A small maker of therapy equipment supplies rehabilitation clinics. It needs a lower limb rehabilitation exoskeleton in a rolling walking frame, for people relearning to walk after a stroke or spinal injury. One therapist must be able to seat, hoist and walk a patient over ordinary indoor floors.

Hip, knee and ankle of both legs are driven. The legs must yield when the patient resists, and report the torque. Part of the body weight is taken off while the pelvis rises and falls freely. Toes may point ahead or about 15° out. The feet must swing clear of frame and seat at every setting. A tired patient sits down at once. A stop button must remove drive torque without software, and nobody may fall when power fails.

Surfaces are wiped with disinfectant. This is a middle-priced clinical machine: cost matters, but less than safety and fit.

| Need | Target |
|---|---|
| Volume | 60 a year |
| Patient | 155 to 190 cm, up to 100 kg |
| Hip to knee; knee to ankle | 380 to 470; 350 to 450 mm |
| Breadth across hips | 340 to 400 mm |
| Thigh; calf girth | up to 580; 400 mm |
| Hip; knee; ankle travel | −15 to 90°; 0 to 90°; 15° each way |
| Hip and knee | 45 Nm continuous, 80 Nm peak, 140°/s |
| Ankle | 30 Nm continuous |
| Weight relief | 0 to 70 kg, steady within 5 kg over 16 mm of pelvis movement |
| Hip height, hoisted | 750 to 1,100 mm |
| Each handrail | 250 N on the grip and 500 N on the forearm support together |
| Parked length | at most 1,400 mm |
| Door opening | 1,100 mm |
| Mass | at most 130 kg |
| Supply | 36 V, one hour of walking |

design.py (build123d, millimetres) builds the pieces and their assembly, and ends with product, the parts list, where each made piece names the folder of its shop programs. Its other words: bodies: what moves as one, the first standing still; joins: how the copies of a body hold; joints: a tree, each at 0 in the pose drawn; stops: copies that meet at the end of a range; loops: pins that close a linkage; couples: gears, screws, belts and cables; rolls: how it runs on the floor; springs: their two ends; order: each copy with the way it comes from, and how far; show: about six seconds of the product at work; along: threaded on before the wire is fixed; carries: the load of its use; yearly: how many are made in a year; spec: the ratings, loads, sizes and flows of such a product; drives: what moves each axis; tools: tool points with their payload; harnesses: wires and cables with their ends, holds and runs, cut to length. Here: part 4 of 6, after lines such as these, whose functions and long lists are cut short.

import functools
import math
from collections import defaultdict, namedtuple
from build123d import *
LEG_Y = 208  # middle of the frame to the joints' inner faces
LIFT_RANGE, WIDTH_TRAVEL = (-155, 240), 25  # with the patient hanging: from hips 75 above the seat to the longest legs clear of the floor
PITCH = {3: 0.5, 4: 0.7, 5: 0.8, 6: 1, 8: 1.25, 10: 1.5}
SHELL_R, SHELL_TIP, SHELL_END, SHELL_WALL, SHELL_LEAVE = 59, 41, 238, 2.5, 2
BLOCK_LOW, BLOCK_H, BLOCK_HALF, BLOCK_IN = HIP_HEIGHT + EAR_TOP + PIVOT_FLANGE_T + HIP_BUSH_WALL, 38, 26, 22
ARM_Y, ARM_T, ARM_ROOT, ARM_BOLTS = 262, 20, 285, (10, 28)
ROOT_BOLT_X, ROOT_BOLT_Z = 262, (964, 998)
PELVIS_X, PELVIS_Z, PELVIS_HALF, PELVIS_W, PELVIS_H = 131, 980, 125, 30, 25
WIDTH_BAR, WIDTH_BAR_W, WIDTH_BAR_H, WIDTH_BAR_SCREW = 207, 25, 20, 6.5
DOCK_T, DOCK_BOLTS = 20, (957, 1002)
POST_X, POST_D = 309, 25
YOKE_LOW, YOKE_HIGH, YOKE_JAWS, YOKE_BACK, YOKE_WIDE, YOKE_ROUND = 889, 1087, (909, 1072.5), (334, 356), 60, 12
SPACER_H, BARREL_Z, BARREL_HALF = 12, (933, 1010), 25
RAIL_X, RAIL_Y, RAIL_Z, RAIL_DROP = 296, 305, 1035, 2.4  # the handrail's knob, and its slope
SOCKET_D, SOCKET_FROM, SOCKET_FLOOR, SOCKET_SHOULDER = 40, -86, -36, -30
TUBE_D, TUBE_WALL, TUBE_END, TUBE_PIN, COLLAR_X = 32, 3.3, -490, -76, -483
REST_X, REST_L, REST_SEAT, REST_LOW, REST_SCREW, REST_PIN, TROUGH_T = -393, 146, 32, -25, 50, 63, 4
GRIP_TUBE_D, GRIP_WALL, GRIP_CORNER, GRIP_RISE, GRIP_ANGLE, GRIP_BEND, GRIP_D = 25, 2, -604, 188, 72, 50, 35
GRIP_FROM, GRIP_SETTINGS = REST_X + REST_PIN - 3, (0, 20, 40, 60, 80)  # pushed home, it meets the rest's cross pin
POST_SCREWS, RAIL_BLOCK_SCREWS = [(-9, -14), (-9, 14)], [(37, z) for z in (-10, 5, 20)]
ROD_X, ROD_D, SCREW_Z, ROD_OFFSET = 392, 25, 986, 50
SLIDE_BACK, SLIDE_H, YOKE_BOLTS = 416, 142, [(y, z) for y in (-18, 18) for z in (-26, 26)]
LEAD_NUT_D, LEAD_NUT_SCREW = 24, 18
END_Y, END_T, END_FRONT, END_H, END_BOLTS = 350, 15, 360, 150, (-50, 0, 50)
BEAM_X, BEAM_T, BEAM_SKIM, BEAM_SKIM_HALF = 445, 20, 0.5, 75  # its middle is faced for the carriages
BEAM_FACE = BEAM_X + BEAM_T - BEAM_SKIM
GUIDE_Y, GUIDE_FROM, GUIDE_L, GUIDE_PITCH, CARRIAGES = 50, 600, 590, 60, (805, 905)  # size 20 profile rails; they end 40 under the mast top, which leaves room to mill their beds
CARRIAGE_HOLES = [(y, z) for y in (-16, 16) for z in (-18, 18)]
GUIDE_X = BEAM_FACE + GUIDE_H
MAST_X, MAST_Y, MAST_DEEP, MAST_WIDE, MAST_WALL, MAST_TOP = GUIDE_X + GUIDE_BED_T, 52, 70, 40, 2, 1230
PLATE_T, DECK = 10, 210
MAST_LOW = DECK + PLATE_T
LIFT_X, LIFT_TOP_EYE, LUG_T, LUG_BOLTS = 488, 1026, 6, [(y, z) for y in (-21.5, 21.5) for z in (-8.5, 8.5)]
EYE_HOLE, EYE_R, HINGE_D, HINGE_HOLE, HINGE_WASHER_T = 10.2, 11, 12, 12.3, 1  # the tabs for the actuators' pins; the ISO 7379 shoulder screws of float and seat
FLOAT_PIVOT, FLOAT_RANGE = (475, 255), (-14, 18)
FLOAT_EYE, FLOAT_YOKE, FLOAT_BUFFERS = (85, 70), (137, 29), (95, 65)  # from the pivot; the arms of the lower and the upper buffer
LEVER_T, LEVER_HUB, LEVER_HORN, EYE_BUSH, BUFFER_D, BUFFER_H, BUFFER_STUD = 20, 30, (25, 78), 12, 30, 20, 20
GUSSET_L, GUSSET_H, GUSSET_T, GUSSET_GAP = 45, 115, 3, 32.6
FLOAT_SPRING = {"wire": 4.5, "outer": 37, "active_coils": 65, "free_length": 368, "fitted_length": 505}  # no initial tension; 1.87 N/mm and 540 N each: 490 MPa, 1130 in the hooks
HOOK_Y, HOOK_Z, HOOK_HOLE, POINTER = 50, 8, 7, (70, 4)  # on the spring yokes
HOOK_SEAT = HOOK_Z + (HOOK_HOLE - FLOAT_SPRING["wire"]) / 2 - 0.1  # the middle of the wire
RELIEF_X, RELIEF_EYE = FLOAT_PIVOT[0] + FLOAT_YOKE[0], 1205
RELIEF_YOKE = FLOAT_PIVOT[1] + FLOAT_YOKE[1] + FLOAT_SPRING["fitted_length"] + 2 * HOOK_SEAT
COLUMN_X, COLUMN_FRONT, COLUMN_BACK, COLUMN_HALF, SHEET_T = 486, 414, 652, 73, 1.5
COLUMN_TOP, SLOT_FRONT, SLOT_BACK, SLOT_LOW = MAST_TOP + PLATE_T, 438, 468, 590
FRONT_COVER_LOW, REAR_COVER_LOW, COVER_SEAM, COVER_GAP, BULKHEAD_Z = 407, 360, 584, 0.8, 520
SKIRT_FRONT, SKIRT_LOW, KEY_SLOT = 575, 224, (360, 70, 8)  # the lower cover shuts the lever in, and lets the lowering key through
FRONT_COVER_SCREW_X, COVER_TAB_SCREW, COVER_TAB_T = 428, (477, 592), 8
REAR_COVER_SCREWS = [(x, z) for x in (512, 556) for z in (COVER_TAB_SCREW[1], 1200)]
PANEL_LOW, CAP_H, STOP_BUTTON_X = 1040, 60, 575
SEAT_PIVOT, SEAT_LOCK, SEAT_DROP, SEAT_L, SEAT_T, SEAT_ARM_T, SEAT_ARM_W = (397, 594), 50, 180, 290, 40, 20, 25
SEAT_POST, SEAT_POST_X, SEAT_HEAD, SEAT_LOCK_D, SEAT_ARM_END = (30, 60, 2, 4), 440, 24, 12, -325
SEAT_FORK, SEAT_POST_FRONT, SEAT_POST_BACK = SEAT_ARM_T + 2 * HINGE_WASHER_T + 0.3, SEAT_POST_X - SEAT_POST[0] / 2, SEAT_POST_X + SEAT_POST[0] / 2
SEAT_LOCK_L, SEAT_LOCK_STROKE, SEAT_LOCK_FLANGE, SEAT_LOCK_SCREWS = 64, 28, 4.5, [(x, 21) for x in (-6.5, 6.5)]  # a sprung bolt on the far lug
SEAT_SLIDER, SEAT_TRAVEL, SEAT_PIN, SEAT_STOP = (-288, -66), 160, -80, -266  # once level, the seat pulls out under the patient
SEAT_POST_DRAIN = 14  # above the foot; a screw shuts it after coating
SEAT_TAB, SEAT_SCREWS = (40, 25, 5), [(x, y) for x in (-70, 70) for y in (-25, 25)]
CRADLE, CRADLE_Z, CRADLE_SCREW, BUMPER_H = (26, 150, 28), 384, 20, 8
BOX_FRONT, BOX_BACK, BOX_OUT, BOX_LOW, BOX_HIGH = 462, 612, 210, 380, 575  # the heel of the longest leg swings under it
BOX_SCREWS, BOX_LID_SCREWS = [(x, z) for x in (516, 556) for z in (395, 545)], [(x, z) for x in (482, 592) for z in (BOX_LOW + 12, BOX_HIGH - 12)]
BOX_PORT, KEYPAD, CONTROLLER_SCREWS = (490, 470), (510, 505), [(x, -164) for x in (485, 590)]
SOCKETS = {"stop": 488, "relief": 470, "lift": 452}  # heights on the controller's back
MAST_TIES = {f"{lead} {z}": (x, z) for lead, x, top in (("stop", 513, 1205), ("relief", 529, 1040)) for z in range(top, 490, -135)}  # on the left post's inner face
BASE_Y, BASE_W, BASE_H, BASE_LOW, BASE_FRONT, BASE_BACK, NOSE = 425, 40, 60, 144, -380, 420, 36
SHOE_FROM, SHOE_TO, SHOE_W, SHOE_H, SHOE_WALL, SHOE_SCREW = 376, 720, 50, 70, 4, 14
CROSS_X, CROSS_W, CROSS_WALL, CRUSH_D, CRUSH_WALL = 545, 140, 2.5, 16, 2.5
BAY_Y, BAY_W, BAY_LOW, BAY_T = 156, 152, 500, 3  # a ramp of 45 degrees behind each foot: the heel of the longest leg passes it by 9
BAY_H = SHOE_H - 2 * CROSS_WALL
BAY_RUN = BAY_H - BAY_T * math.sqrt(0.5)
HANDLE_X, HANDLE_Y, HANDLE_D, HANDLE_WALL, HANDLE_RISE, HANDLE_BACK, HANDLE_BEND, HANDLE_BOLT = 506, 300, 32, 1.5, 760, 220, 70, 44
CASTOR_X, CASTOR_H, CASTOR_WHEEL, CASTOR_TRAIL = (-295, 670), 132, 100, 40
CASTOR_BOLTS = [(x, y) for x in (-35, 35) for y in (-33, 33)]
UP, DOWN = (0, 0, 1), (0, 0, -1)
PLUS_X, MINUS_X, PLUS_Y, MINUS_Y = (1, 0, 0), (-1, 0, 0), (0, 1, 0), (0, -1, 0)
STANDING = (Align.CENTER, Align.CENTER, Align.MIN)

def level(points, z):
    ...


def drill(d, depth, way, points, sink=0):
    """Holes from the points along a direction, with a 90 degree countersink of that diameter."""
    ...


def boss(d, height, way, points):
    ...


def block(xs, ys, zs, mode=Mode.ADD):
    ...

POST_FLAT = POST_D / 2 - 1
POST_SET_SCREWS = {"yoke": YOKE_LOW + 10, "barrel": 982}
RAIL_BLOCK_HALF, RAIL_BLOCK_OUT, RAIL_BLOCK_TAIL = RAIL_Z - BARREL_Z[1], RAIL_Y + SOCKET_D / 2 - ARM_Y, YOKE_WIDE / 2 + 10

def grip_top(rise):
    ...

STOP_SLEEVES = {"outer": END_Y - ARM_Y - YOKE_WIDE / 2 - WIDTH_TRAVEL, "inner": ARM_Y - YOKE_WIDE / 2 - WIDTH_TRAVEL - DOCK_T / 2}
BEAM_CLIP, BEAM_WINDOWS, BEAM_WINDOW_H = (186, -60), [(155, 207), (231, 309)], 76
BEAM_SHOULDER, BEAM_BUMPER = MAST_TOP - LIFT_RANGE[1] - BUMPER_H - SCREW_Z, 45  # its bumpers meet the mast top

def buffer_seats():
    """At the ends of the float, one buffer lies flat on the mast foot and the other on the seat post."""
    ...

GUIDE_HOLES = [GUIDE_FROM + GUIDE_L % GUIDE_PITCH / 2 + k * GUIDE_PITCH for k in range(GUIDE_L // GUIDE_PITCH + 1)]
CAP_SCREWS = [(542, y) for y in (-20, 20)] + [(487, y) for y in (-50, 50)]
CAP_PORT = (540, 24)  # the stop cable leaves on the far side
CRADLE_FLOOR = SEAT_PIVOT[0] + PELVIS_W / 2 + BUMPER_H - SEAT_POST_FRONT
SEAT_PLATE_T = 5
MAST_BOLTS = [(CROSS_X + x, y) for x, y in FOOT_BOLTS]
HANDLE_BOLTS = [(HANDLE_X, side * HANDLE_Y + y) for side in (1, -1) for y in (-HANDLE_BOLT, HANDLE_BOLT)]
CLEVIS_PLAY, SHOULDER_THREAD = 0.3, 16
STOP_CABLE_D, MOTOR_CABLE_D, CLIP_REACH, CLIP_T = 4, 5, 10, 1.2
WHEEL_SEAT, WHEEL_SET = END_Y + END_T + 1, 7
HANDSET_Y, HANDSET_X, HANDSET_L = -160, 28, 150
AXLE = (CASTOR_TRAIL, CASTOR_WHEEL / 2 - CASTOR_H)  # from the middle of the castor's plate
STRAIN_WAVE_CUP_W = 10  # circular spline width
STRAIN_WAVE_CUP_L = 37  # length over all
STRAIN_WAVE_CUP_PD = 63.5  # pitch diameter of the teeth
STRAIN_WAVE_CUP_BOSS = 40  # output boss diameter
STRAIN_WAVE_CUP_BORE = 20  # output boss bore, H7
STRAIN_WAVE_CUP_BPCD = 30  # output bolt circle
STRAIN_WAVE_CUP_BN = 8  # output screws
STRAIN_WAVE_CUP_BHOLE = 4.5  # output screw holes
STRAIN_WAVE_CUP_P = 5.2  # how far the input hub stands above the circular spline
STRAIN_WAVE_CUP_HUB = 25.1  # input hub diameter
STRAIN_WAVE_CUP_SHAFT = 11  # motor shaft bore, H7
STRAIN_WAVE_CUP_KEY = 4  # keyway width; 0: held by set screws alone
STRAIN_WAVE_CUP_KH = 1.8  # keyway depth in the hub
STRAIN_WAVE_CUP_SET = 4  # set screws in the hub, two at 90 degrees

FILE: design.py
def make_strain_wave_cup_flexspline():
    r, t = 0.4965 * STRAIN_WAVE_CUP_PD, 0.012 * STRAIN_WAVE_CUP_PD  # outside radius and wall of the cup
    low, b = STRAIN_WAVE_CUP_P + STRAIN_WAVE_CUP_W - STRAIN_WAVE_CUP_L, STRAIN_WAVE_CUP_BOSS / 2
    with BuildPart() as cup:
        with BuildSketch(Plane.XZ):
            with BuildLine():
                Polyline((0, low), (b, low), (b, low + t / 2), (r - 4 * t, low + t / 2), (r - t / 2, low + 4 * t), (r - t / 2, -t), (r, 0), (r, STRAIN_WAVE_CUP_W),
                         (r - 1.5 * t, STRAIN_WAVE_CUP_W), (r - 1.5 * t, -t), (r - 1.5 * t, low + 4.5 * t), (r - 4.5 * t, low + 1.5 * t), (b, low + 1.5 * t), (b, low + 7 * t), (0, low + 7 * t), close=True)
            make_face()
        revolve(axis=Axis.Z)
        Hole(STRAIN_WAVE_CUP_BORE / 2)
        with PolarLocations(STRAIN_WAVE_CUP_BPCD / 2, STRAIN_WAVE_CUP_BN):
            Hole(STRAIN_WAVE_CUP_BHOLE / 2)
    return cup.part


def make_strain_wave_cup_wave_generator():
    ball, mid = 0.07 * STRAIN_WAVE_CUP_PD, 0.41 * STRAIN_WAVE_CUP_PD  # balls of the thin bearing and their circle; its ellipse (a few tenths) isn't drawn
    up = (Align.CENTER, Align.CENTER, Align.MAX)
    with BuildPart() as plug:
        with Locations((0, 0, STRAIN_WAVE_CUP_W - 0.3)):
            Cylinder(0.475 * STRAIN_WAVE_CUP_PD, STRAIN_WAVE_CUP_W - 0.3, align=up)
        with BuildSketch(Plane.XY.offset(STRAIN_WAVE_CUP_W)):  # gap between the races, where the balls show
            Circle(mid + 0.4 * ball)
            Circle(mid - 0.4 * ball, mode=Mode.SUBTRACT)
        extrude(amount=-STRAIN_WAVE_CUP_W / 2, mode=Mode.SUBTRACT)
        with Locations((0, 0, STRAIN_WAVE_CUP_W / 2)):
            with PolarLocations(mid, 23):
                Sphere(ball / 2)
        with Locations((0, 0, STRAIN_WAVE_CUP_W + STRAIN_WAVE_CUP_P)):
            Cylinder(STRAIN_WAVE_CUP_HUB / 2, STRAIN_WAVE_CUP_W + STRAIN_WAVE_CUP_P, align=up)
            Hole(STRAIN_WAVE_CUP_SHAFT / 2)
            if STRAIN_WAVE_CUP_KEY:
                with Locations((0, STRAIN_WAVE_CUP_SHAFT / 4 + STRAIN_WAVE_CUP_KH / 2, 0)):
                    Box(STRAIN_WAVE_CUP_KEY, STRAIN_WAVE_CUP_SHAFT / 2 + STRAIN_WAVE_CUP_KH, 3 * (STRAIN_WAVE_CUP_W + STRAIN_WAVE_CUP_P), mode=Mode.SUBTRACT)
        with Locations(Location((0, -STRAIN_WAVE_CUP_HUB / 4, STRAIN_WAVE_CUP_W + STRAIN_WAVE_CUP_P / 2), (90, 0, 0)), Location((STRAIN_WAVE_CUP_HUB / 4, 0, STRAIN_WAVE_CUP_W + STRAIN_WAVE_CUP_P / 2), (0, 90, 0))):
            Cylinder(STRAIN_WAVE_CUP_SET / 2, STRAIN_WAVE_CUP_HUB / 2, mode=Mode.SUBTRACT)
    return plug.part


FRAMELESS_MOTOR_OD = 70  # stator's outer diameter
FRAMELESS_MOTOR_STACK = 10  # length of the lamination stack
FRAMELESS_MOTOR_LEN = 20  # stator's length over both end windings
FRAMELESS_MOTOR_GAP_D = 51  # stator's inner diameter
FRAMELESS_MOTOR_GAP = 0.6  # air gap between rotor and stator
FRAMELESS_MOTOR_BORE = 40  # rotor's bore
FRAMELESS_MOTOR_RIM = 2  # bare rim on the stack's end faces, outside the windings
FRAMELESS_MOTOR_SLOTS = 18  # stator slots
FRAMELESS_MOTOR_POLES = 20  # rotor poles


def make_frameless_motor_stack():
    with BuildPart() as stack:
        with Locations((0, 0, FRAMELESS_MOTOR_STACK / 2)):
            Cylinder(FRAMELESS_MOTOR_OD / 2, FRAMELESS_MOTOR_STACK)
            Cylinder(FRAMELESS_MOTOR_GAP_D / 2, FRAMELESS_MOTOR_STACK, mode=Mode.SUBTRACT)
        with Locations((0, 0, FRAMELESS_MOTOR_STACK / 2)):
            with PolarLocations(FRAMELESS_MOTOR_GAP_D / 2, FRAMELESS_MOTOR_SLOTS):
                Box(2.4, 1.2, FRAMELESS_MOTOR_STACK, mode=Mode.SUBTRACT)  # slot mouths between the teeth
    return stack.part


def make_frameless_motor_windings():
    tall = (FRAMELESS_MOTOR_LEN - FRAMELESS_MOTOR_STACK) / 2
    outer, inner = FRAMELESS_MOTOR_OD / 2 - FRAMELESS_MOTOR_RIM, FRAMELESS_MOTOR_GAP_D / 2 + 1.3
    with BuildPart() as windings:
        for z in (-tall / 2, FRAMELESS_MOTOR_STACK + tall / 2):
            with Locations((0, 0, z)):
                Cylinder(outer, tall)
                Cylinder(inner, tall, mode=Mode.SUBTRACT)
        ends = windings.edges().filter_by(GeomType.CIRCLE).group_by(Axis.Z)
        chamfer(ends[0] + ends[-1], tall * 0.3)
        for z in (-tall, FRAMELESS_MOTOR_STACK + tall):
            with Locations((0, 0, z)):
                with PolarLocations((outer + inner) / 2, FRAMELESS_MOTOR_SLOTS):
                    Box(outer - inner + 2, 0.5 + FRAMELESS_MOTOR_OD / 150, tall * 1.5, mode=Mode.SUBTRACT)  # between the coils
    return windings.part


def make_frameless_motor_rotor():
    outer = FRAMELESS_MOTOR_GAP_D / 2 - FRAMELESS_MOTOR_GAP
    with BuildPart() as rotor:
        with Locations((0, 0, FRAMELESS_MOTOR_STACK / 2)):
            Cylinder(outer, FRAMELESS_MOTOR_STACK + 4)  # the magnets stand 2 mm out at each end
            Cylinder(FRAMELESS_MOTOR_BORE / 2, FRAMELESS_MOTOR_STACK + 4, mode=Mode.SUBTRACT)
            with PolarLocations(outer, FRAMELESS_MOTOR_POLES):
                Box((outer - FRAMELESS_MOTOR_BORE / 2) * 1.1, 0.5, FRAMELESS_MOTOR_STACK + 4, mode=Mode.SUBTRACT)  # between the magnets
    return rotor.part


# Stroke, and pin to pin when shut; width of the rear eye; diameters of rod, tube and motor; tube's axis to motor's; lengths of motor and gearbox
Actuator = namedtuple("Actuator", "stroke shut eye rod tube motor offset can gear")
LIFT, RELIEF = Actuator(400, 570, 28, 25, 38, 46, 46, 92, 45), Actuator(150, 280, 20, 20, 33, 38, 38, 58, 30)
EYE_SLOT, EYE_THROAT, EYE_NECK = 6.2, 12, 18  # the slot across both eyes, its depth past the pin, and the rear pin to the gearbox
LIFT_LEAD, RELIEF_LEAD = (LIFT.motor / 2 + 9, 0, EYE_NECK + 37), (-RELIEF.offset, 0, EYE_NECK + RELIEF.gear + RELIEF.can)


def actuator_housing(size):
    top, case = size.shut - size.rod / 2 - EYE_HOLE / 2 - 4, size.motor + 6
    with BuildPart() as housing:
        with BuildSketch(Plane.XY.offset(EYE_NECK)):
            with Locations((-size.offset / 2, 0)):
                SlotCenterToCenter(size.offset, case)
        extrude(amount=size.gear)
        fillet(housing.edges().group_by(Axis.Z)[0] + housing.edges().group_by(Axis.Z)[-1], 2.5)
        with BuildSketch(Plane.XY.offset(EYE_NECK + size.gear * 0.6)):
            with Locations((-size.offset / 2, 0)):
                SlotCenterToCenter(size.offset, case + 1)
                SlotCenterToCenter(size.offset, case - 1, mode=Mode.SUBTRACT)
        extrude(amount=0.6, mode=Mode.SUBTRACT)  # gearbox joint
        Box(size.eye, size.eye, EYE_NECK, align=STANDING)
        boss(size.eye, size.eye, PLUS_Y, [(0, -size.eye / 2, 0)])
        drill(EYE_HOLE, size.eye, PLUS_Y, [(0, -size.eye / 2, 0)])
        block((-size.eye, size.eye), (-EYE_SLOT / 2, EYE_SLOT / 2), (-size.eye, EYE_THROAT), Mode.SUBTRACT)
        boss(size.tube, top - EYE_NECK - size.gear, DOWN, [(0, 0, top)])
        boss(size.tube + 3, 14, DOWN, [(0, 0, top)])  # end cap with the wiper
        drill(size.rod + 0.3, size.shut, UP, [(0, 0, EYE_NECK + size.gear - 2)])
    return housing.part


def make_lift_actuator():
    with BuildPart() as housing:
        add(actuator_housing(LIFT))
        boss(10, 8, MINUS_X, [LIFT_LEAD])  # cable gland
        with BuildSketch(Plane.YZ.offset(-LIFT.offset - LIFT.motor / 2 - 3)):  # a 6 mm key lowers the patient without power
            with Locations((0, EYE_NECK + 12)):
                RegularPolygon(3, 6, major_radius=False)
        extrude(amount=10, mode=Mode.SUBTRACT)
    return housing.part


def make_relief_actuator():
    return actuator_housing(RELIEF)


def make_actuator_motor(size):
    with BuildPart() as motor:
        boss(size.motor - 4, size.can, UP, [(-size.offset, 0, EYE_NECK + size.gear)])
        fillet(motor.edges().group_by(Axis.Z)[-1], 3)
    return motor.part


def make_actuator_rod(size):
    tip = size.shut + size.rod / 2
    with BuildPart() as rod:
        boss(size.rod, tip - EYE_NECK - size.gear, DOWN, [(0, 0, tip)])
        chamfer(rod.edges().group_by(Axis.Z)[-1], 2)
        drill(EYE_HOLE, size.rod, PLUS_Y, [(0, -size.rod / 2, size.shut)])
        block((-size.rod, size.rod), (-EYE_SLOT / 2, EYE_SLOT / 2), (size.shut - EYE_THROAT, tip), Mode.SUBTRACT)
    return rod.part


SHORT_M = 3  # both threads, major diameter
SHORT_PITCH = 0.5  # thread pitch
SHORT_L = 6  # length of the hexagon, the height that it gives
SHORT_STUD = 6  # stud length
SHORT_AF = 5.5  # width across flats
SHORT_DEPTH = 4.5  # female thread depth


def make_short_standoff():
    up, down = (Align.CENTER, Align.CENTER, Align.MIN), (Align.CENTER, Align.CENTER, Align.MAX)
    with BuildPart() as standoff:
        Cylinder(0.59 * SHORT_AF, SHORT_L, align=up)
        chamfer(standoff.edges().filter_by(GeomType.CIRCLE), 0.08 * SHORT_AF)  # turned ends, which cut the hexagon's corners
        with BuildSketch():
            RegularPolygon(SHORT_AF / 2, 6, major_radius=False, rotation=30)
        extrude(amount=SHORT_L, mode=Mode.INTERSECT)
        with Locations((0, 0, SHORT_L)):
            Cylinder(SHORT_M / 2, SHORT_DEPTH, align=down, mode=Mode.SUBTRACT)  # female thread, at its major diameter
        Cylinder(SHORT_M / 2 - 0.65 * SHORT_PITCH, 1.5 * SHORT_PITCH, align=down)  # undercut
        with Locations((0, 0, -1.5 * SHORT_PITCH)):
            Cylinder(SHORT_M / 2, SHORT_STUD - 1.5 * SHORT_PITCH, align=down)  # stud
        chamfer(standoff.edges().group_by(Axis.Z)[0], 0.6 * SHORT_PITCH)
    return standoff.part


LONG_M = 3  # both threads, major diameter
LONG_PITCH = 0.5  # thread pitch
LONG_L = 12  # length of the hexagon, the height that it gives
LONG_STUD = 6  # stud length
LONG_AF = 5.5  # width across flats
LONG_DEPTH = 6  # female thread depth


def make_long_standoff():
    up, down = (Align.CENTER, Align.CENTER, Align.MIN), (Align.CENTER, Align.CENTER, Align.MAX)
    with BuildPart() as standoff:
        Cylinder(0.59 * LONG_AF, LONG_L, align=up)
        chamfer(standoff.edges().filter_by(GeomType.CIRCLE), 0.08 * LONG_AF)  # turned ends, which cut the hexagon's corners
        with BuildSketch():
            RegularPolygon(LONG_AF / 2, 6, major_radius=False, rotation=30)
        extrude(amount=LONG_L, mode=Mode.INTERSECT)
        with Locations((0, 0, LONG_L)):
            Cylinder(LONG_M / 2, LONG_DEPTH, align=down, mode=Mode.SUBTRACT)  # female thread, at its major diameter
        Cylinder(LONG_M / 2 - 0.65 * LONG_PITCH, 1.5 * LONG_PITCH, align=down)  # undercut
        with Locations((0, 0, -1.5 * LONG_PITCH)):
            Cylinder(LONG_M / 2, LONG_STUD - 1.5 * LONG_PITCH, align=down)  # stud
        chamfer(standoff.edges().group_by(Axis.Z)[0], 0.6 * LONG_PITCH)
    return standoff.part


PANEL_PUSH_BUTTON_BARREL = 22  # barrel thread, major diameter
PANEL_PUSH_BUTTON_HEAD = 25  # head diameter
PANEL_PUSH_BUTTON_HEAD_H = 2.2  # head height
PANEL_PUSH_BUTTON_BUTTON = 17  # button diameter
PANEL_PUSH_BUTTON_RAISE = 0.3  # how far the button stands above the head
PANEL_PUSH_BUTTON_TRAVEL = 3  # button travel
PANEL_PUSH_BUTTON_THREAD_L = 16  # threaded length behind the panel's front
PANEL_PUSH_BUTTON_DEPTH = 30  # depth behind the panel's front, without the tabs
PANEL_PUSH_BUTTON_TABS = [[-5.5, 0], [0, 0], [5.5, 0]]  # tabs' places, x and y
PANEL_PUSH_BUTTON_TAB_L = 7  # tab length
PANEL_PUSH_BUTTON_NUT = 25  # nut across flats
PANEL_PUSH_BUTTON_PANEL = 2  # panel thickness for which the nut is drawn
PANEL_PUSH_BUTTON_RING = []  # diameter of the light ring, on lit sizes


def make_panel_push_button_body():
    with BuildPart() as body:
        with Locations((0, 0, PANEL_PUSH_BUTTON_HEAD_H / 2)):
            Cylinder(PANEL_PUSH_BUTTON_HEAD / 2, PANEL_PUSH_BUTTON_HEAD_H)
        chamfer(body.edges().sort_by(Axis.Z)[-1], 0.8)
        with Locations((0, 0, -PANEL_PUSH_BUTTON_THREAD_L / 2)):
            Cylinder(PANEL_PUSH_BUTTON_BARREL / 2, PANEL_PUSH_BUTTON_THREAD_L)
        with Locations((0, 0, -PANEL_PUSH_BUTTON_DEPTH / 2)):
            Cylinder(PANEL_PUSH_BUTTON_BARREL / 2 - 1, PANEL_PUSH_BUTTON_DEPTH)  # plastic switch block
        with Locations(*[(x, y, -PANEL_PUSH_BUTTON_DEPTH - PANEL_PUSH_BUTTON_TAB_L / 2) for x, y in PANEL_PUSH_BUTTON_TABS]):
            Box(0.5, 2.2 if PANEL_PUSH_BUTTON_BARREL < 14 else 2.8, PANEL_PUSH_BUTTON_TAB_L)
        with Locations(*[Location((x, y, -PANEL_PUSH_BUTTON_DEPTH - PANEL_PUSH_BUTTON_TAB_L + 2), (0, 90, 0)) for x, y in PANEL_PUSH_BUTTON_TABS]):
            Cylinder(0.6, 1, mode=Mode.SUBTRACT)
        for ring in PANEL_PUSH_BUTTON_RING:  # light ring round the button
            with Locations((0, 0, PANEL_PUSH_BUTTON_HEAD_H)):
                Cylinder(ring / 2, 0.5, mode=Mode.SUBTRACT)
        with Locations((0, 0, PANEL_PUSH_BUTTON_HEAD_H - 2.6 - PANEL_PUSH_BUTTON_TRAVEL)):
            Cylinder(PANEL_PUSH_BUTTON_BUTTON / 2 + 0.1, 9, align=(Align.CENTER, Align.CENTER, Align.MIN), mode=Mode.SUBTRACT)
    return body.part


def make_panel_push_button_button():
    with BuildPart() as button:
        with Locations((0, 0, PANEL_PUSH_BUTTON_HEAD_H - 2.5)):
            Cylinder(PANEL_PUSH_BUTTON_BUTTON / 2, 2.5 + PANEL_PUSH_BUTTON_RAISE, align=(Align.CENTER, Align.CENTER, Align.MIN))
        fillet(button.edges().sort_by(Axis.Z)[-1], 0.25)
    return button.part


def make_panel_push_button_nut():
    with BuildPart() as nut:
        with BuildSketch(Plane.XY.offset(-PANEL_PUSH_BUTTON_PANEL)):
            RegularPolygon(PANEL_PUSH_BUTTON_NUT / 2, 6, major_radius=False)
            Circle(PANEL_PUSH_BUTTON_BARREL / 2 + 0.04, mode=Mode.SUBTRACT)
        extrude(amount=-3)
    return nut.part


EXTERNAL_CIRCLIP_T = 1.2  # ring thickness
EXTERNAL_CIRCLIP_LUG = 4  # height of the lugs, across the ring
EXTERNAL_CIRCLIP_B = 2.6  # ring's width opposite the gap
EXTERNAL_CIRCLIP_HOLE = 2  # plier holes
EXTERNAL_CIRCLIP_WIDE = 4  # width of a lug, along the ring
EXTERNAL_CIRCLIP_GROOVE = 19  # groove diameter
EXTERNAL_CIRCLIP_GAP = 3.6  # gap between the lugs, fitted


def make_external_circlip_ring():
    inner = EXTERNAL_CIRCLIP_GROOVE / 2  # it sits on the groove's floor
    across = EXTERNAL_CIRCLIP_GAP / 2 + EXTERNAL_CIRCLIP_WIDE / 2  # from the middle to a plier hole
    with BuildPart() as ring:
        with BuildSketch() as flat:
            with Locations((0, 0.2 * EXTERNAL_CIRCLIP_B)):
                Circle(inner + 0.8 * EXTERNAL_CIRCLIP_B)  # off centre: the ring thins towards its lugs
            with Locations((-across, -0.6 * inner), (across, -0.6 * inner)):
                Rectangle(EXTERNAL_CIRCLIP_WIDE, inner + EXTERNAL_CIRCLIP_LUG, align=(Align.CENTER, Align.MAX))
            Circle(inner + EXTERNAL_CIRCLIP_LUG, mode=Mode.INTERSECT)
            Circle(inner, mode=Mode.SUBTRACT)
            Rectangle(EXTERNAL_CIRCLIP_GAP, inner + 2 * EXTERNAL_CIRCLIP_LUG, align=(Align.CENTER, Align.MAX), mode=Mode.SUBTRACT)
            fillet(flat.vertices(), 0.15 * EXTERNAL_CIRCLIP_B)
            down = math.sqrt((inner + EXTERNAL_CIRCLIP_LUG - EXTERNAL_CIRCLIP_HOLE) ** 2 - across**2)
            with Locations((-across, -down), (across, -down)):
                Circle(EXTERNAL_CIRCLIP_HOLE / 2, mode=Mode.SUBTRACT)  # for the pliers
        extrude(amount=EXTERNAL_CIRCLIP_T)
    return ring.part


# ======== Where each copy stands, what it moves with, and when it goes in

PLACES, BODIES, TIES = defaultdict(list), defaultdict(list, frame=[]), {}
JOINS, JOINTS, STOPS, LOOPS, COUPLES, DRIVES, SPRINGS, ORDER, WHEELS = [], [], [], [], [], [], [], [], []
SIDES = {"left": -1, "right": 1}
ORIGIN = Location()


def at(point, z=UP, x=None):
    return Plane(origin=point, x_dir=x, z_dir=z).location


def raised(z):
    return Location((0, 0, z))


def placed(name, piece):
    return [place * piece for place in PLACES[name]]


def numbers(vector):
    return [round(v, 6) + 0.0 for v in vector]


class Bench:
    """A sub-assembly: places and directions are given in its frame, and its steps are kept in order."""

    def __init__(self, frame, body, steps=None):
        self.frame, self.body, self.steps = frame, body, [] if steps is None else steps

    def on(self, body=None, frame=None):
        return Bench(frame or self.frame, body or self.body, self.steps)

    def aside(self, body=None):
        return Bench(self.frame, body or self.body)

    def point(self, p):
        return numbers((self.frame * Location(p)).position)

    def way(self, direction):
        return numbers((self.frame * Location(direction)).position - self.frame.position)

    def copy(self, piece, place=ORIGIN):
        PLACES[piece].append(self.frame * place)
        name = f"{piece}-{len(PLACES[piece])}"
        BODIES[self.body].append(name)
        return name

    def step(self, names, way=None, travel=40):
        self.steps.append({"put": names, "in_place": way} if isinstance(way, str) else {"put": names, "from": self.way(way), "travel": travel} if way else {"put": names})
        return names

    def put(self, piece, place=ORIGIN, way=None, travel=40, **joins):
        name = self.step([self.copy(piece, place)], way, travel)[0]
        JOINS.extend([name, other, kind] for kind, others in joins.items() for other in ([others] if isinstance(others, str) else others))
        return name

    def thread(self, piece, place, strap, **joins):
        """A buckle, slid along its strap."""
        name = self.put(piece, place, **joins)
        self.steps[-1]["along"] = strap
        return name

    def fit(self, piece, points, way, travel=40):
        """Screws, nuts and the like, standing on the points with their heads toward way."""
        return self.step([self.copy(piece, at(p, way)) for p in points], way, travel)

    def bearing(self, size, place, way, inner, outer, travel=30):
        return self.step([self.on(inner).copy(f"Bearing {size} inner ring", place), self.on(outer).copy(f"Bearing {size} outer ring", place)], way, travel)

    def take(self, group, name, way=None, travel=60):
        ORDER.append({"group": name, "steps": group.steps})
        self.step(["@" + name], way, travel)

    def joint(self, name, kind, on, moves, point=(0, 0, 0), axis=UP, **more):
        JOINTS.append({"name": name, "type": kind, "on": on, "moves": moves, "at": self.point(point), "axis": self.way(axis), **more})


def from_pose(limits, value):
    return [round(limit - value, 3) for limit in limits]


def in_tree_order(joints, body="frame"):
    return [j for joint in joints if joint["on"] == body for j in (joint, *in_tree_order(joints, joint["moves"]))]


def link_frame(side, x, z, lean):
    return at((x, side * LEG_Y, z), (0, side, 0), (math.sin(math.radians(lean)), 0, -math.cos(math.radians(lean))))


def fit_castor(shop, name, x, y, heading):
    castor = shop.on(frame=Location((x, y, CASTOR_H), (0, 0, heading)))
    fork, wheel = castor.on(f"{name} fork"), castor.on(f"{name} wheel")
    body, hubs = fork.copy("Castor fork"), wheel.copy("Castor wheel", at((AXLE[0], 0, AXLE[1]), PLUS_Y))
    tyres = [wheel.copy("Castor tyre", at((AXLE[0], side * 23, AXLE[1]), PLUS_Y)) for side in (1, -1)]
    pedals = [fork.copy("Brake pedal", Location((0, 6.5, 0))), fork.copy("Steering pedal", Location((0, -6.5, 0)))]
    castor.step([castor.copy("Castor plate"), body, hubs, *pedals, *tyres], DOWN)
    JOINS.extend([lever, body, "snap"] for lever in pedals)  # they rock on the fork
    castor.fit("Button screw M6x12", level(CASTOR_BOLTS, -4), DOWN, 13)
    castor.joint(f"{name} swivel", "hinge", "frame", fork.body)
    castor.joint(wheel.body, "hinge", fork.body, wheel.body, (AXLE[0], 0, AXLE[1]), PLUS_Y)
    WHEELS.append([wheel.body, *tyres])


def build_base(shop):
    base, middle = shop.aside(), DECK - SHOE_H / 2
    member = base.put("Cross member", Location((CROSS_X, 0, middle)))
    sleeves, rails, starts = {}, {}, {side: Location((BASE_FRONT + NOSE, side * BASE_Y, BASE_LOW + BASE_H / 2)) for side in SIDES.values()}
    for side in SIDES.values():  # MIG fillet welds
        cheeks = [base.put("Bay cheek", Location((CROSS_X, side * BAY_Y + end * (BAY_W + BAY_T) / 2, middle)), (0, -end, 0), 20, weld=member) for end in (1, -1)]
        base.put("Heel plate", Location((BAY_LOW + BAY_H - BAY_RUN, side * BAY_Y, middle - BAY_H / 2), (0, -45, 0)), MINUS_X, 100, weld=[member, *cheeks])
        sleeves[side] = base.put("Rail sleeve", Location((SHOE_FROM, side * BASE_Y, middle)), (0, side, 0), weld=member)
        rails[side] = base.put("Base rail", starts[side], MINUS_X, 120, weld=sleeves[side])
        base.fit("Set screw M6x6", [(SHOE_FROM + SHOE_SCREW, side * BASE_Y, DECK)], UP)
        base.put("Front castor pad", Location((CASTOR_X[0], side * BASE_Y, CASTOR_H)), DOWN, weld=rails[side])
        base.put("Rear castor pad", Location((CASTOR_X[1], side * BASE_Y, CASTOR_H)), DOWN, weld=sleeves[side])
    JOINS.extend([tube, member, "weld"] for tube in base.step([base.copy("Crush tube", Location((x, y, DECK - SHOE_H))) for x, y in MAST_BOLTS + HANDLE_BOLTS], DOWN, 70))
    shop.take(base, "base")
    for hand, side in SIDES.items():
        y = side * BASE_Y
        shop.put("Rail nose", starts[side], MINUS_X, glue=rails[side])
        shop.put("Tube plug", Location((SHOE_TO, y, middle)), PLUS_X, press=sleeves[side])
        fit_castor(shop, f"{hand} front", CASTOR_X[0], y, 180 if side < 0 else 0)
        fit_castor(shop, f"{hand} rear", CASTOR_X[1], y, 0)


def bolt_to_deck(shop, points, aside=None):
    """aside: the way out, where something stands over the bolts."""
    for piece, z, travel in (("Washer M10", MAST_LOW, 40), ("Cap screw M10x100", MAST_LOW + 2, 105)):
        names = shop.fit(piece, level(points, z), UP, travel)
        if aside:
            shop.steps[-1] = {"put": names, "path": [[0, 0, travel], aside]}
    shop.fit("Washer M10", level(points, DECK - SHOE_H), DOWN)
    shop.fit("Lock nut M10", level(points, DECK - SHOE_H - 2), DOWN)


def pin_eye(bench, piece, eye, middle, along=PLUS_Y, clip_from=PLUS_X):
    middle, along = Vector(middle), Vector(along)
    pin = bench.fit(piece, [middle - along * eye / 2], -along)[0]
    bench.put("E clip", at(middle + along * (eye / 2 + CLEVIS_PLAY), along, -Vector(clip_from)), clip_from, 20, snap=pin)


def pin_hinge(bench, cheek, length):
    """A shoulder screw through both cheeks. Its nut seats on the shoulder, and leaves the hinge free."""
    bench.fit(f"Shoulder screw {HINGE_D}x{length}", [(0, cheek, 0)], PLUS_Y, 60)
    bench.put("Lock nut M10", at((0, cheek - length, 0), MINUS_Y, UP), MINUS_Y)

def build_float(shop, stops):
    """The lever with the lift's actuator on it; then the relief's actuator, and the springs between the two."""
    pivot = shop.on(frame=Location((FLOAT_PIVOT[0], 0, FLOAT_PIVOT[1])))
    lever, (x, z) = pivot.aside("float"), FLOAT_EYE
    arm = lever.put("Float lever")
    for side in (1, -1):
        lever.put("Flanged bush", at((0, side * LEVER_HUB / 2, 0), (0, side, 0)), (0, side, 0), press=arm)
    lever.put("Eye bush", at((x, -LUG_T / 2, z), PLUS_Y), PLUS_Y, press=arm)
    buffers = [lever.put("Float buffer", place, place.z_axis.direction) for place in buffer_seats()]
    lever.put("Spring yoke", Location((FLOAT_YOKE[0], 0, FLOAT_YOKE[1])), PLUS_X)
    lever.fit("Cap screw M10x25", [(FLOAT_YOKE[0] + LUG_T / 2, 0, FLOAT_YOKE[1])], PLUS_X)

    ram, low, high = shop.aside("lift actuator"), Vector(pivot.point((x, 0, z))), Vector(LIFT_X, 0, LIFT_TOP_EYE)
    top, reach = ram.on("lift rod"), high - low
    eye, out = at(low, reach, reach.cross(Vector(PLUS_Y))), reach.length - LIFT.shut
    unit = ram.step([ram.copy("Lift actuator", eye), top.copy("Lift rod", eye * raised(out)), ram.copy("Lift motor", eye)])
    top.on("carriage").put("Lift lug", Location(high), UP)
    pin_eye(top, "Upper clevis pin", LIFT.rod, high)
    ram.take(lever, "float lever", DOWN)
    pin_eye(ram, "Lower clevis pin", LIFT.eye, low)
    shop.take(ram, "lift actuator", PLUS_X, 200)
    pivot.fit("Hinge washer", [(0, GUSSET_GAP / 2 + GUSSET_T, 0)], PLUS_Y)
    pin_hinge(pivot, GUSSET_GAP / 2 + GUSSET_T + HINGE_WASHER_T, 40)
    shop.on("carriage").fit("Cap screw M6x20", [(BEAM_FACE + 8, y, LIFT_TOP_EYE + z) for y, z in LUG_BOLTS], PLUS_X)
    hanging = {"float": FLOAT_RANGE[0]}
    shop.joint("lift", "slide", "frame", "carriage", high, range=list(LIFT_RANGE), after=hanging)
    pivot.joint("float", "hinge", "frame", "float", axis=MINUS_Y, range=list(FLOAT_RANGE), holds_by="load")
    shop.joint(ram.body, "hinge", "float", ram.body, low, PLUS_Y)
    shop.joint(top.body, "slide", ram.body, top.body, high, reach.normalized(), range=from_pose((0, LIFT.stroke), out))
    LOOPS.append({"between": [top.body, "carriage"], "at": numbers(high), "axis": list(PLUS_Y)})
    STOPS.extend({"joint": "float", "at": end, "between": [buffer, stop]} for end, buffer, stop in zip(FLOAT_RANGE, buffers, stops))
    DRIVES.append({"joint": "lift", "by": unit[:2], "rated": 3000, "peak": 3000, "speed": 10, "brake": True})  # no brake but a worm and screw that lock themselves

    relief, out = shop.aside("relief actuator"), RELIEF_EYE - RELIEF_YOKE - RELIEF.shut
    rod, eye = relief.on("relief rod"), at((RELIEF_X, 0, RELIEF_EYE), DOWN, PLUS_X)
    unit = relief.step([relief.copy("Relief actuator", eye), rod.copy("Relief rod", eye * Location((0, 0, out), (0, 0, 90))), relief.copy("Relief motor", eye)])
    rod.put("Spring yoke", at((RELIEF_X, 0, RELIEF_YOKE), DOWN, PLUS_X), DOWN)
    pin_eye(rod, "Relief clevis pin", RELIEF.rod, (RELIEF_X, 0, RELIEF_YOKE), PLUS_X, DOWN)
    shop.take(relief, "relief actuator", PLUS_X, 100)
    pin_eye(shop.on(relief.body), "Relief clevis pin", RELIEF.eye, eye.position)
    shop.joint(relief.body, "hinge", "frame", relief.body, eye.position, PLUS_Y, range=[-0.2, 1], slack=True)  # it hangs from its pin, in line with the springs
    shop.joint("relief", "slide", relief.body, rod.body, (RELIEF_X, 0, RELIEF_YOKE), range=from_pose((-RELIEF.stroke, 0), -out))
    DRIVES.append({"joint": "relief", "by": unit[:2], "rated": 1500, "peak": 1500, "speed": 5, "brake": True})  # likewise
    for side in SIDES.values():  # hooked in with the relief run right out and the float up: 120 N each
        upper = Vector(RELIEF_X, side * HOOK_Y, RELIEF_YOKE - HOOK_SEAT)
        lower = upper - Vector(UP) * FLOAT_SPRING["fitted_length"]
        SPRINGS.append({"copy": shop.put("Float spring", Location(lower), PLUS_X), "from": [lever.body, numbers(lower)], "to": [rod.body, numbers(upper)]})


def build_column(shop):
    mast = shop.aside()  # MIG welded in a jig
    foot = mast.put("Mast foot", Location((CROSS_X, 0, DECK)))
    posts = [mast.put(f"Mast post {hand}", Location((MAST_X + MAST_DEEP / 2, side * MAST_Y, MAST_LOW)), UP, weld=foot) for hand, side in SIDES.items()]
    for post, side in zip(posts, SIDES.values()):
        mast.put("Guide bed", Location((GUIDE_X, side * GUIDE_Y, GUIDE_FROM + GUIDE_L / 2), (90 - 90 * side, 0, 0)), MINUS_X, weld=post)
        mast.put("Cover tab", Location((COVER_TAB_SCREW[0], side * (COLUMN_HALF - COVER_TAB_T / 2), COVER_TAB_SCREW[1])), MINUS_X, weld=post)
    seat_post = mast.put("Seat post", Location((SEAT_POST_X, 0, MAST_LOW)), MINUS_X, weld=foot)
    for side in SIDES.values():  # pins through their holes keep the gussets in line, and the seat's lugs
        mast.put("Seat gusset", Location((SEAT_POST_BACK, side * (GUSSET_GAP + GUSSET_T) / 2, MAST_LOW)), UP, weld=[foot, seat_post])
    bulkhead = mast.put("Bulkhead", Location((COLUMN_X, 0, BULKHEAD_Z)), MINUS_X, 100, weld=[seat_post, *posts])
    for piece, side in (("Seat lug", -1), ("Lock lug", 1)):
        mast.put(piece, Location((SEAT_PIVOT[0], side * (SEAT_FORK + LUG_T) / 2, SEAT_PIVOT[1])), UP, weld=bulkhead)
    roof = mast.put("Mast top", Location((COLUMN_X, 0, MAST_TOP)), UP, weld=posts)
    mast.put("Relief lug", Location((RELIEF_X, 0, RELIEF_EYE)), PLUS_X, 90, weld=roof)
    for post, side in zip(posts, SIDES.values()):
        JOINS.extend([nut, post, "crimp"] for nut in mast.fit("Rivet nut", [(x, side * (MAST_Y + MAST_WIDE / 2), z) for x, z in REAR_COVER_SCREWS + BOX_SCREWS], (0, side, 0)))
    JOINS.extend([nut, seat_post, "crimp"] for nut in mast.fit("Rivet nut", [(SEAT_POST_FRONT, side * CRADLE_SCREW, CRADLE_Z) for side in (1, -1)], MINUS_X))
    mast.put("Rivet nut", at((SEAT_POST_X, -SEAT_POST[1] / 2, MAST_LOW + SEAT_POST_DRAIN), MINUS_Y), MINUS_Y, crimp=seat_post)
    mast.fit("Button screw M4x12", [(SEAT_POST_X, -SEAT_POST[1] / 2 - 1, MAST_LOW + SEAT_POST_DRAIN)], MINUS_Y)
    shop.take(mast, "mast", UP)
    bolt_to_deck(shop, MAST_BOLTS[:2], [-100, 0, 0])
    bolt_to_deck(shop, MAST_BOLTS[2:])

    lift = shop.on("carriage")
    for side in SIDES.values():
        y = side * GUIDE_Y
        runners = [lift.copy("Guide carriage", Location((GUIDE_X, y, z))) for z in CARRIAGES]
        shop.step([shop.copy("Guide rail", Location((GUIDE_X, y, GUIDE_FROM))), *runners], (0, side, 0), 80)
        for holes, away in ((GUIDE_HOLES[:5], LIFT_RANGE[1]), (GUIDE_HOLES[5:], LIFT_RANGE[0])):
            shop.fit("Cap screw M5x16", [(GUIDE_X - 9, y, z) for z in holes], MINUS_X, 25)
            shop.steps[-1]["aside"] = {runner: [0, 0, away] for runner in runners}
    beam = lift.put("Cross beam", Location((BEAM_X, 0, SCREW_Z)), MINUS_X)
    lift.fit("Cap screw M5x25", [(BEAM_X, side * GUIDE_Y + y, middle + z) for side in (1, -1) for middle in CARRIAGES for y, z in CARRIAGE_HOLES], MINUS_X)
    clip = (BEAM_X + BEAM_T, BEAM_CLIP[0], SCREW_Z + BEAM_CLIP[1])
    lift.put("Cable clip", at(clip, PLUS_X, PLUS_Y), PLUS_X)
    lift.fit("Button screw M4x8", [(clip[0] + 2 * CLIP_T, *clip[1:])], PLUS_X)
    TIES["window"] = lift.put("Tie mount", at((BEAM_X + 6.5, BEAM_WINDOWS[0][0], SCREW_Z - 18), PLUS_Y, PLUS_X), PLUS_Y, 20, glue=beam)
    bumpers = [lift.put("Bumper", Location((BEAM_X + BEAM_T / 2, side * BEAM_BUMPER, SCREW_Z + BEAM_SHOULDER)), UP, glue=beam) for side in SIDES.values()]
    for name, (x, z) in MAST_TIES.items():
        TIES[name] = shop.put("Tie mount", at((x, MAST_WIDE / 2 - MAST_Y, z), PLUS_Y, UP), PLUS_X, 140, glue=posts[0])
    TIES["seat post"] = shop.put("Tie mount", at((SEAT_POST_BACK, -10, SOCKETS["lift"]), PLUS_X, PLUS_Y), PLUS_X, 20, glue=seat_post)
    build_float(shop, (foot, seat_post))
    STOPS.append({"joint": "lift", "at": LIFT_RANGE[1], "between": [bumpers[0], roof]})

    outside = COLUMN_HALF + SHEET_T
    front = shop.put("Front cover", Location((COLUMN_FRONT, 0, FRONT_COVER_LOW)), MINUS_X, 120)
    shop.put("Green panel", Location((COLUMN_FRONT - 2, 0, PANEL_LOW)), MINUS_X, glue=front)
    for side in (1, -1):
        shop.fit("Button screw M4x8", [(FRONT_COVER_SCREW_X, side * outside, z + PLATE_T / 2) for z in (BULKHEAD_Z, MAST_TOP)], (0, side, 0))
    shop.put("Lower cover", Location((COLUMN_BACK, 0, SKIRT_LOW)), PLUS_X, 200)
    shop.fit("Button screw M4x12", [(x, outside, z) for x, z in BOX_SCREWS], PLUS_Y)
    corner = Location((BOX_FRONT, -outside, BOX_LOW))
    box = shop.aside()
    tray = box.put("Box tray", corner)
    JOINS.extend([nut, tray, "press"] for nut in box.fit("Clinch nut", [(x, 2 * SHEET_T - BOX_OUT, z) for x, z in BOX_LID_SCREWS], PLUS_Y, 10))
    shop.take(box, "box tray", MINUS_Y)
    shop.fit("Button screw M4x16", [(x, -outside - SHEET_T, z) for x, z in BOX_SCREWS], MINUS_Y)
    shop.put("Lift controller", Location((BOX_FRONT, 0, BOX_LOW)), MINUS_X, 170)
    shop.fit("Button screw M4x8", level(CONTROLLER_SCREWS, BOX_LOW), DOWN)

    cap = shop.aside()  # both leads are soldered to the button on the bench; rear cover and box lid follow once they are tied and plugged
    cap.put("Column cap", Location((COLUMN_X, 0, COLUMN_TOP)))
    cap.put("Stop button", Location((STOP_BUTTON_X, 0, COLUMN_TOP + CAP_H)), UP)
    cap.fit("Stop button nut", [(STOP_BUTTON_X, 0, COLUMN_TOP + CAP_H - SHELL_WALL)], DOWN, 70)
    cap.fit("Stop cable bush", [(STOP_BUTTON_X, COLUMN_HALF + SHELL_WALL / 2, COLUMN_TOP + CAP_PORT[1])], PLUS_Y)
    shop.take(cap, "column cap", UP)
    shop.fit("Cap screw M4x12", level(CAP_SCREWS, COLUMN_TOP + 4), UP, 90)
    shop.put("Rear cover", Location((COLUMN_BACK, 0, COVER_SEAM)), PLUS_X, 200)
    for side in (1, -1):
        shop.fit("Button screw M4x12", [(x, side * outside, z) for x, z in (*REAR_COVER_SCREWS, COVER_TAB_SCREW)], (0, side, 0))
    shop.put("Box lid", corner, MINUS_Y, 160)
    shop.fit("Button screw M3x5", [(x, -BOX_OUT, z) for x, z in BOX_LID_SCREWS], MINUS_Y)

    cradle = shop.put("Seat cradle", Location((SEAT_POST_FRONT, 0, CRADLE_Z)), MINUS_X)
    shop.fit("Button screw M4x16", [(SEAT_POST_FRONT - 6, side * CRADLE_SCREW, CRADLE_Z) for side in (1, -1)], MINUS_X)
    shop.put("Bumper", at((SEAT_POST_FRONT + CRADLE_FLOOR, 0, CRADLE_Z), MINUS_X), MINUS_X, glue=cradle)
    pivot = shop.on(frame=Location((SEAT_PIVOT[0], 0, SEAT_PIVOT[1])))
    stool, pad, face, cheek = pivot.aside("seat"), pivot.aside("seat pad"), -PELVIS_W / 2, SEAT_FORK / 2 + LUG_T
    runner = pad.put("Seat slider")
    for z, y in SEAT_SCREWS:
        pad.put("Seat tab", at((face, y, z - SEAT_DROP), PLUS_X, UP), (0, math.copysign(1, y), 0), weld=runner)
    plate = pad.put("Seat plate", at((face, 0, -SEAT_DROP), MINUS_X, UP), MINUS_X)
    pad.fit("Countersunk screw M5x10", [(face - SEAT_PLATE_T, y, z - SEAT_DROP) for z, y in SEAT_SCREWS], MINUS_X)
    pad.put("Seat cushion", at((face - SEAT_PLATE_T, 0, -SEAT_DROP), MINUS_X, UP), MINUS_X, glue=plate)
    arm = stool.put("Seat arm")
    stool.take(pad, "seat pad", DOWN, 250)
    stop = stool.fit("Cap screw M4x10", [(0, SEAT_ARM_T / 2, SEAT_STOP)], PLUS_Y)[0]
    catch = stool.on("seat slide pin").fit("Slide lock pin", [(0, PELVIS_H / 2, SEAT_PIN)], PLUS_Y, 45)[0]
    pivot.take(stool, "seat", MINUS_X)
    for side in (1, -1):
        pivot.put("Hinge washer", at((0, side * SEAT_ARM_T / 2, 0), (0, side, 0)), MINUS_X)
    pin_hinge(pivot, cheek, 35)
    lock = at((0, cheek, -SEAT_LOCK), PLUS_Y, MINUS_X)
    _, pin = pivot.step([pivot.copy("Seat lock body", lock), pivot.on("seat pin").copy("Seat lock pin", lock)], PLUS_Y, 50)
    pivot.fit("Cap screw M5x10", [(x, cheek + SEAT_LOCK_FLANGE, z - SEAT_LOCK) for x, z in SEAT_LOCK_SCREWS], PLUS_Y, 100)
    pivot.joint("seat pin", "slide", "frame", "seat pin", lock.position, PLUS_Y, range=[0, SEAT_LOCK_STROKE])
    pivot.joint("seat", "hinge", "frame", "seat", axis=PLUS_Y, range=[0, 90], after={"seat pin": SEAT_LOCK_STROKE}, holds_by=[pin, arm])
    pivot.joint("seat slide pin", "slide", "seat", "seat slide pin", (0, PELVIS_H / 2, SEAT_PIN), PLUS_Y, range=[0, 40], loose=True)  # its balls hold it until its button is pressed
    pivot.joint("seat slide", "slide", "seat", "seat pad", (0, 0, -SEAT_DROP), DOWN, range=[0, SEAT_TRAVEL], after={"seat pin": SEAT_LOCK_STROKE, "seat": 90, "seat slide pin": 40}, holds_by=[catch, runner])
    STOPS.extend({"joint": "seat slide", "at": end, "between": [runner, stop]} for end in (0, SEAT_TRAVEL))

    handle = shop.aside()
    tube = handle.put("Push handle", Location((HANDLE_X, 0, MAST_LOW)))
    for side in SIDES.values():
        handle.put("Handle flange", Location((HANDLE_X, side * HANDLE_Y, DECK)), DOWN, weld=tube)
    shop.take(handle, "push handle", UP)
    bolt_to_deck(shop, HANDLE_BOLTS)
    shop.put("Lift handset", Location((HANDLE_X + HANDLE_BACK, HANDSET_Y, MAST_LOW + HANDLE_RISE)), UP, snap=tube)


def build_width_slide(shop):
    lift = shop.on("carriage", Location((ROD_X, 0, SCREW_Z)))
    slide, inner = lift.aside(), ARM_Y - YOKE_WIDE / 2
    dock = slide.put("Dock")
    TIES["dock"] = slide.put("Tie mount", at((-115, DOCK_T / 2, -31), PLUS_Y, PLUS_X), PLUS_Y, glue=dock)
    rods = [slide.put("Guide rod", raised(z), PLUS_Y, 400) for z in (ROD_OFFSET, -ROD_OFFSET)]
    for side in (1, -1):
        slide.fit("Set screw M6x8", [(0, 0, side * (ROD_OFFSET + ROD_D / 2 + 8))], (0, 0, side))
    spindle = slide.on("handwheel")
    screw = spindle.put("Lead screw", at((0, 0, 0), PLUS_Y, PLUS_X), PLUS_Y, 420)
    for hand, side in SIDES.items():
        out = (0, side, 0)
        near = slide.fit("Inner stop", [(0, side * DOCK_T / 2, ROD_OFFSET)], out, 380)[0]
        carrier = Bench(lift.frame * Location((0, side * ARM_Y, 0), (90 - 90 * side, 0, 0)), f"{hand} arm")
        body = carrier.put("Slide block")
        for z in (ROD_OFFSET, -ROD_OFFSET):
            carrier.put("Rod bush", at((0, -YOKE_WIDE / 2, z), PLUS_Y), MINUS_Y, 70, press=body)
        nut = carrier.put("Lead nut", at((0, -YOKE_WIDE / 2, 0), MINUS_Y, PLUS_X), MINUS_Y)
        carrier.fit("Cap screw M5x14", [(x, -YOKE_WIDE / 2 - 6, 0) for x in (-LEAD_NUT_SCREW, LEAD_NUT_SCREW)], MINUS_Y)
        slide.take(carrier, f"{hand} slide block", out, 180)
        far = slide.fit("Outer stop", [(0, side * (END_Y - STOP_SLEEVES["outer"]), ROD_OFFSET)], out, 60)[0]
        JOINS.extend([stop, rods[0], "glue"] for stop in (near, far))
        end = slide.aside()
        plate = end.put("End plate", Location((0, side * (END_Y + END_T / 2), 0), (90 - 90 * side, 0, 0)))
        end.put("Flanged bush", at((0, side * END_Y, 0), (0, -side, 0)), (0, -side, 0), press=plate)
        slide.take(end, f"{hand} end plate", out)
        slide.fit("Cap screw M6x20", [(-ROD_D / 2 - 20, side * (END_Y + END_T / 2), z) for z in (ROD_OFFSET, -ROD_OFFSET)], MINUS_X)
        lift.joint(f"{hand} width", "slide", "carriage", f"{hand} arm", (0, side * inner, 0), out, range=[-WIDTH_TRAVEL, WIDTH_TRAVEL])
        STOPS.extend({"joint": f"{hand} width", "at": travel, "between": [body, stop]} for travel, stop in ((-WIDTH_TRAVEL, near), (WIDTH_TRAVEL, far)))
        COUPLES.append({"follows": f"{hand} width", "drive": "handwheel", "ratio": 4 / 360, "between": [nut, screw], "unit": True})
    lift.take(slide, "width slide", MINUS_X, 120)
    for side in SIDES.values():
        lift.fit("Button screw M8x30", [(BEAM_X + BEAM_T / 2 - ROD_X, side * (END_Y + END_T), z) for z in END_BOLTS], (0, side, 0))
        for rod, z in zip(rods, (ROD_OFFSET, -ROD_OFFSET)):
            lift.put("Rod plug", at((0, side * (END_Y + END_T), z), (0, side, 0)), (0, side, 0), glue=rod)
    wheel = lift.on("handwheel")
    hub = wheel.put("Handwheel", at((0, -WHEEL_SEAT, 0), MINUS_Y, PLUS_X), MINUS_Y)
    wheel.fit("Set screw M5x10", [(15, -WHEEL_SEAT - WHEEL_SET, 0)], PLUS_X, 15)
    wheel.put("Hub cap", at((0, -WHEEL_SEAT - 24, 0), MINUS_Y), MINUS_Y, press=hub)
    lift.joint("handwheel", "hinge", "carriage", "handwheel", axis=MINUS_Y, range=[-90 * WIDTH_TRAVEL, 90 * WIDTH_TRAVEL])
    shop.on("carriage").put("Pelvic beam", Location((PELVIS_X, 0, PELVIS_Z)), MINUS_X)


def build_arm(shop, hand, side):
    arm = shop.on(f"{hand} arm", Location((0, side * ARM_Y, 0)))
    out, over = (0, side, 0), (90 - 90 * side, 0, 0)
    arm.put("Arm yoke", Location((POST_X, 0, YOKE_LOW)), MINUS_X)
    arm.fit("Cap screw M8x25", [(YOKE_BACK[0] + 9, y, SCREW_Z + z) for y, z in YOKE_BOLTS], MINUS_X)
    for z in (YOKE_JAWS[0], YOKE_JAWS[0] + SPACER_H):
        arm.put("Post spacer", Location((POST_X, 0, z)), MINUS_X, 60)
    arm.put(f"Arm barrel {hand}", Location((POST_X, 0, BARREL_Z[0])), MINUS_X, 60)
    arm.put(f"Rail block {hand}", Location((POST_X, 0, RAIL_Z)), out, 70)
    arm.put("Post spacer", Location((POST_X, 0, RAIL_Z + RAIL_BLOCK_HALF)), MINUS_X, 60)
    arm.put("Arm post", Location((POST_X, 0, YOKE_LOW), (0, 0, 90 - 90 * side)), UP, 210)
    arm.fit("Set screw M8x12", [(POST_X, side * (POST_FLAT + 12), POST_SET_SCREWS["barrel"])], out)
    arm.fit("Set screw M8x12", [(POST_X + POST_D / 2 + 12, 0, POST_SET_SCREWS["yoke"])], PLUS_X)
    for piece, under in (("Washer M5", 0), ("Button screw M5x8", 1)):
        arm.fit(piece, [(POST_X + x, y, YOKE_HIGH + under) for x, y in POST_SCREWS], UP)
    arm.fit("Button screw M5x20", [(POST_X + x, side * RAIL_BLOCK_TAIL, RAIL_Z + z) for x, z in RAIL_BLOCK_SCREWS], out)

    beam = arm.aside()
    beam.put("Support arm", Location((BLOCK_HALF, 0, BLOCK_LOW)))
    beam.put("Width bar", Location((PELVIS_X, -side * ARM_T / 2, PELVIS_Z), over), (0, -side, 0))
    beam.fit("Countersunk screw M5x30", [(PELVIS_X + x, side * ARM_T / 2, PELVIS_Z) for x in (-WIDTH_BAR_SCREW, WIDTH_BAR_SCREW)], out)
    arm.take(beam, f"{hand} support arm", out, 100)
    arm.fit("Button screw M8x35", [(ROOT_BOLT_X, side * ARM_T / 2, z) for z in ROOT_BOLT_Z], out)

    rail = arm.on(frame=Location((RAIL_X, side * RAIL_Y, RAIL_Z), (0, -RAIL_DROP, 0)))
    holder = rail.put("Rail socket", at((0, 0, 0), PLUS_X, DOWN), MINUS_X, 75)
    rail.fit("Rail knob", [(0, side * SOCKET_D / 2, 0)], out, 45)
    arm_tube = rail.put("Arm tube", ORIGIN, MINUS_X, 70, glue=holder)
    rail.fit("Cap screw M6x8", [(TUBE_PIN, 0, -SOCKET_D / 2)], DOWN)
    rest = Bench(rail.frame * Location((REST_X, 0, 0)), arm.body)
    base = rest.put("Rest block")
    for end in (-1, 1):
        rest.put("Insert M5", Location((end * REST_SCREW, 0, REST_SEAT)), UP, press=base)
        rest.put("Insert M6", at((end * REST_PIN, 0, REST_LOW), DOWN), DOWN, press=base)
    shell = rest.put("Forearm trough", raised(REST_SEAT), UP)
    rest.fit("Button screw M5x12", [(x, 0, REST_SEAT + TROUGH_T) for x in (-REST_SCREW, REST_SCREW)], UP)
    rest.put("Forearm pad", raised(REST_SEAT), UP, 90, glue=shell)
    rail.take(rest, f"{hand} forearm rest", MINUS_X, 190)
    rail.fit("Set screw M6x45", [(REST_X + REST_PIN, 0, REST_LOW)], DOWN, 50)
    rail.fit("Set screw M6x8", [(REST_X - REST_PIN, 0, -TUBE_D / 2 - 8)], DOWN)
    rail.put("Grip collar", at((COLLAR_X, 0, 0), PLUS_X, DOWN), MINUS_X, glue=arm_tube)
    grip, lock = rail.aside(f"{hand} grip"), rail.on(f"{hand} grip screw")
    tube = grip.put("Grip tube")
    foam = grip.copy("Foam grip")
    grip.steps.append({"put": [foam], "along": tube})
    JOINS.append([foam, tube, "glue"])
    upward = numbers(Vector(grip_top(1)) - Vector(grip_top(0)))
    grip.put("Grip plug", at(grip_top(GRIP_RISE), upward), upward, press=tube)
    rail.take(grip, grip.body, MINUS_X, 170)
    screw = lock.fit("Thumb screw M6x35", [(COLLAR_X, 0, GRIP_TUBE_D / 2 - GRIP_WALL - 35.3)], DOWN, 45)[0]
    rail.joint(lock.body, "screw", arm.body, lock.body, (COLLAR_X, 0, 0), DOWN, range=[0, 35 * 360], pitch=PITCH[6], comes_out=True)
    rail.joint(grip.body, "slide", arm.body, grip.body, (TUBE_END, 0, 0), MINUS_X, range=[0, GRIP_FROM - TUBE_END], after={lock.body: 24 * 360}, holds_by=[screw, tube], comes_out=True)
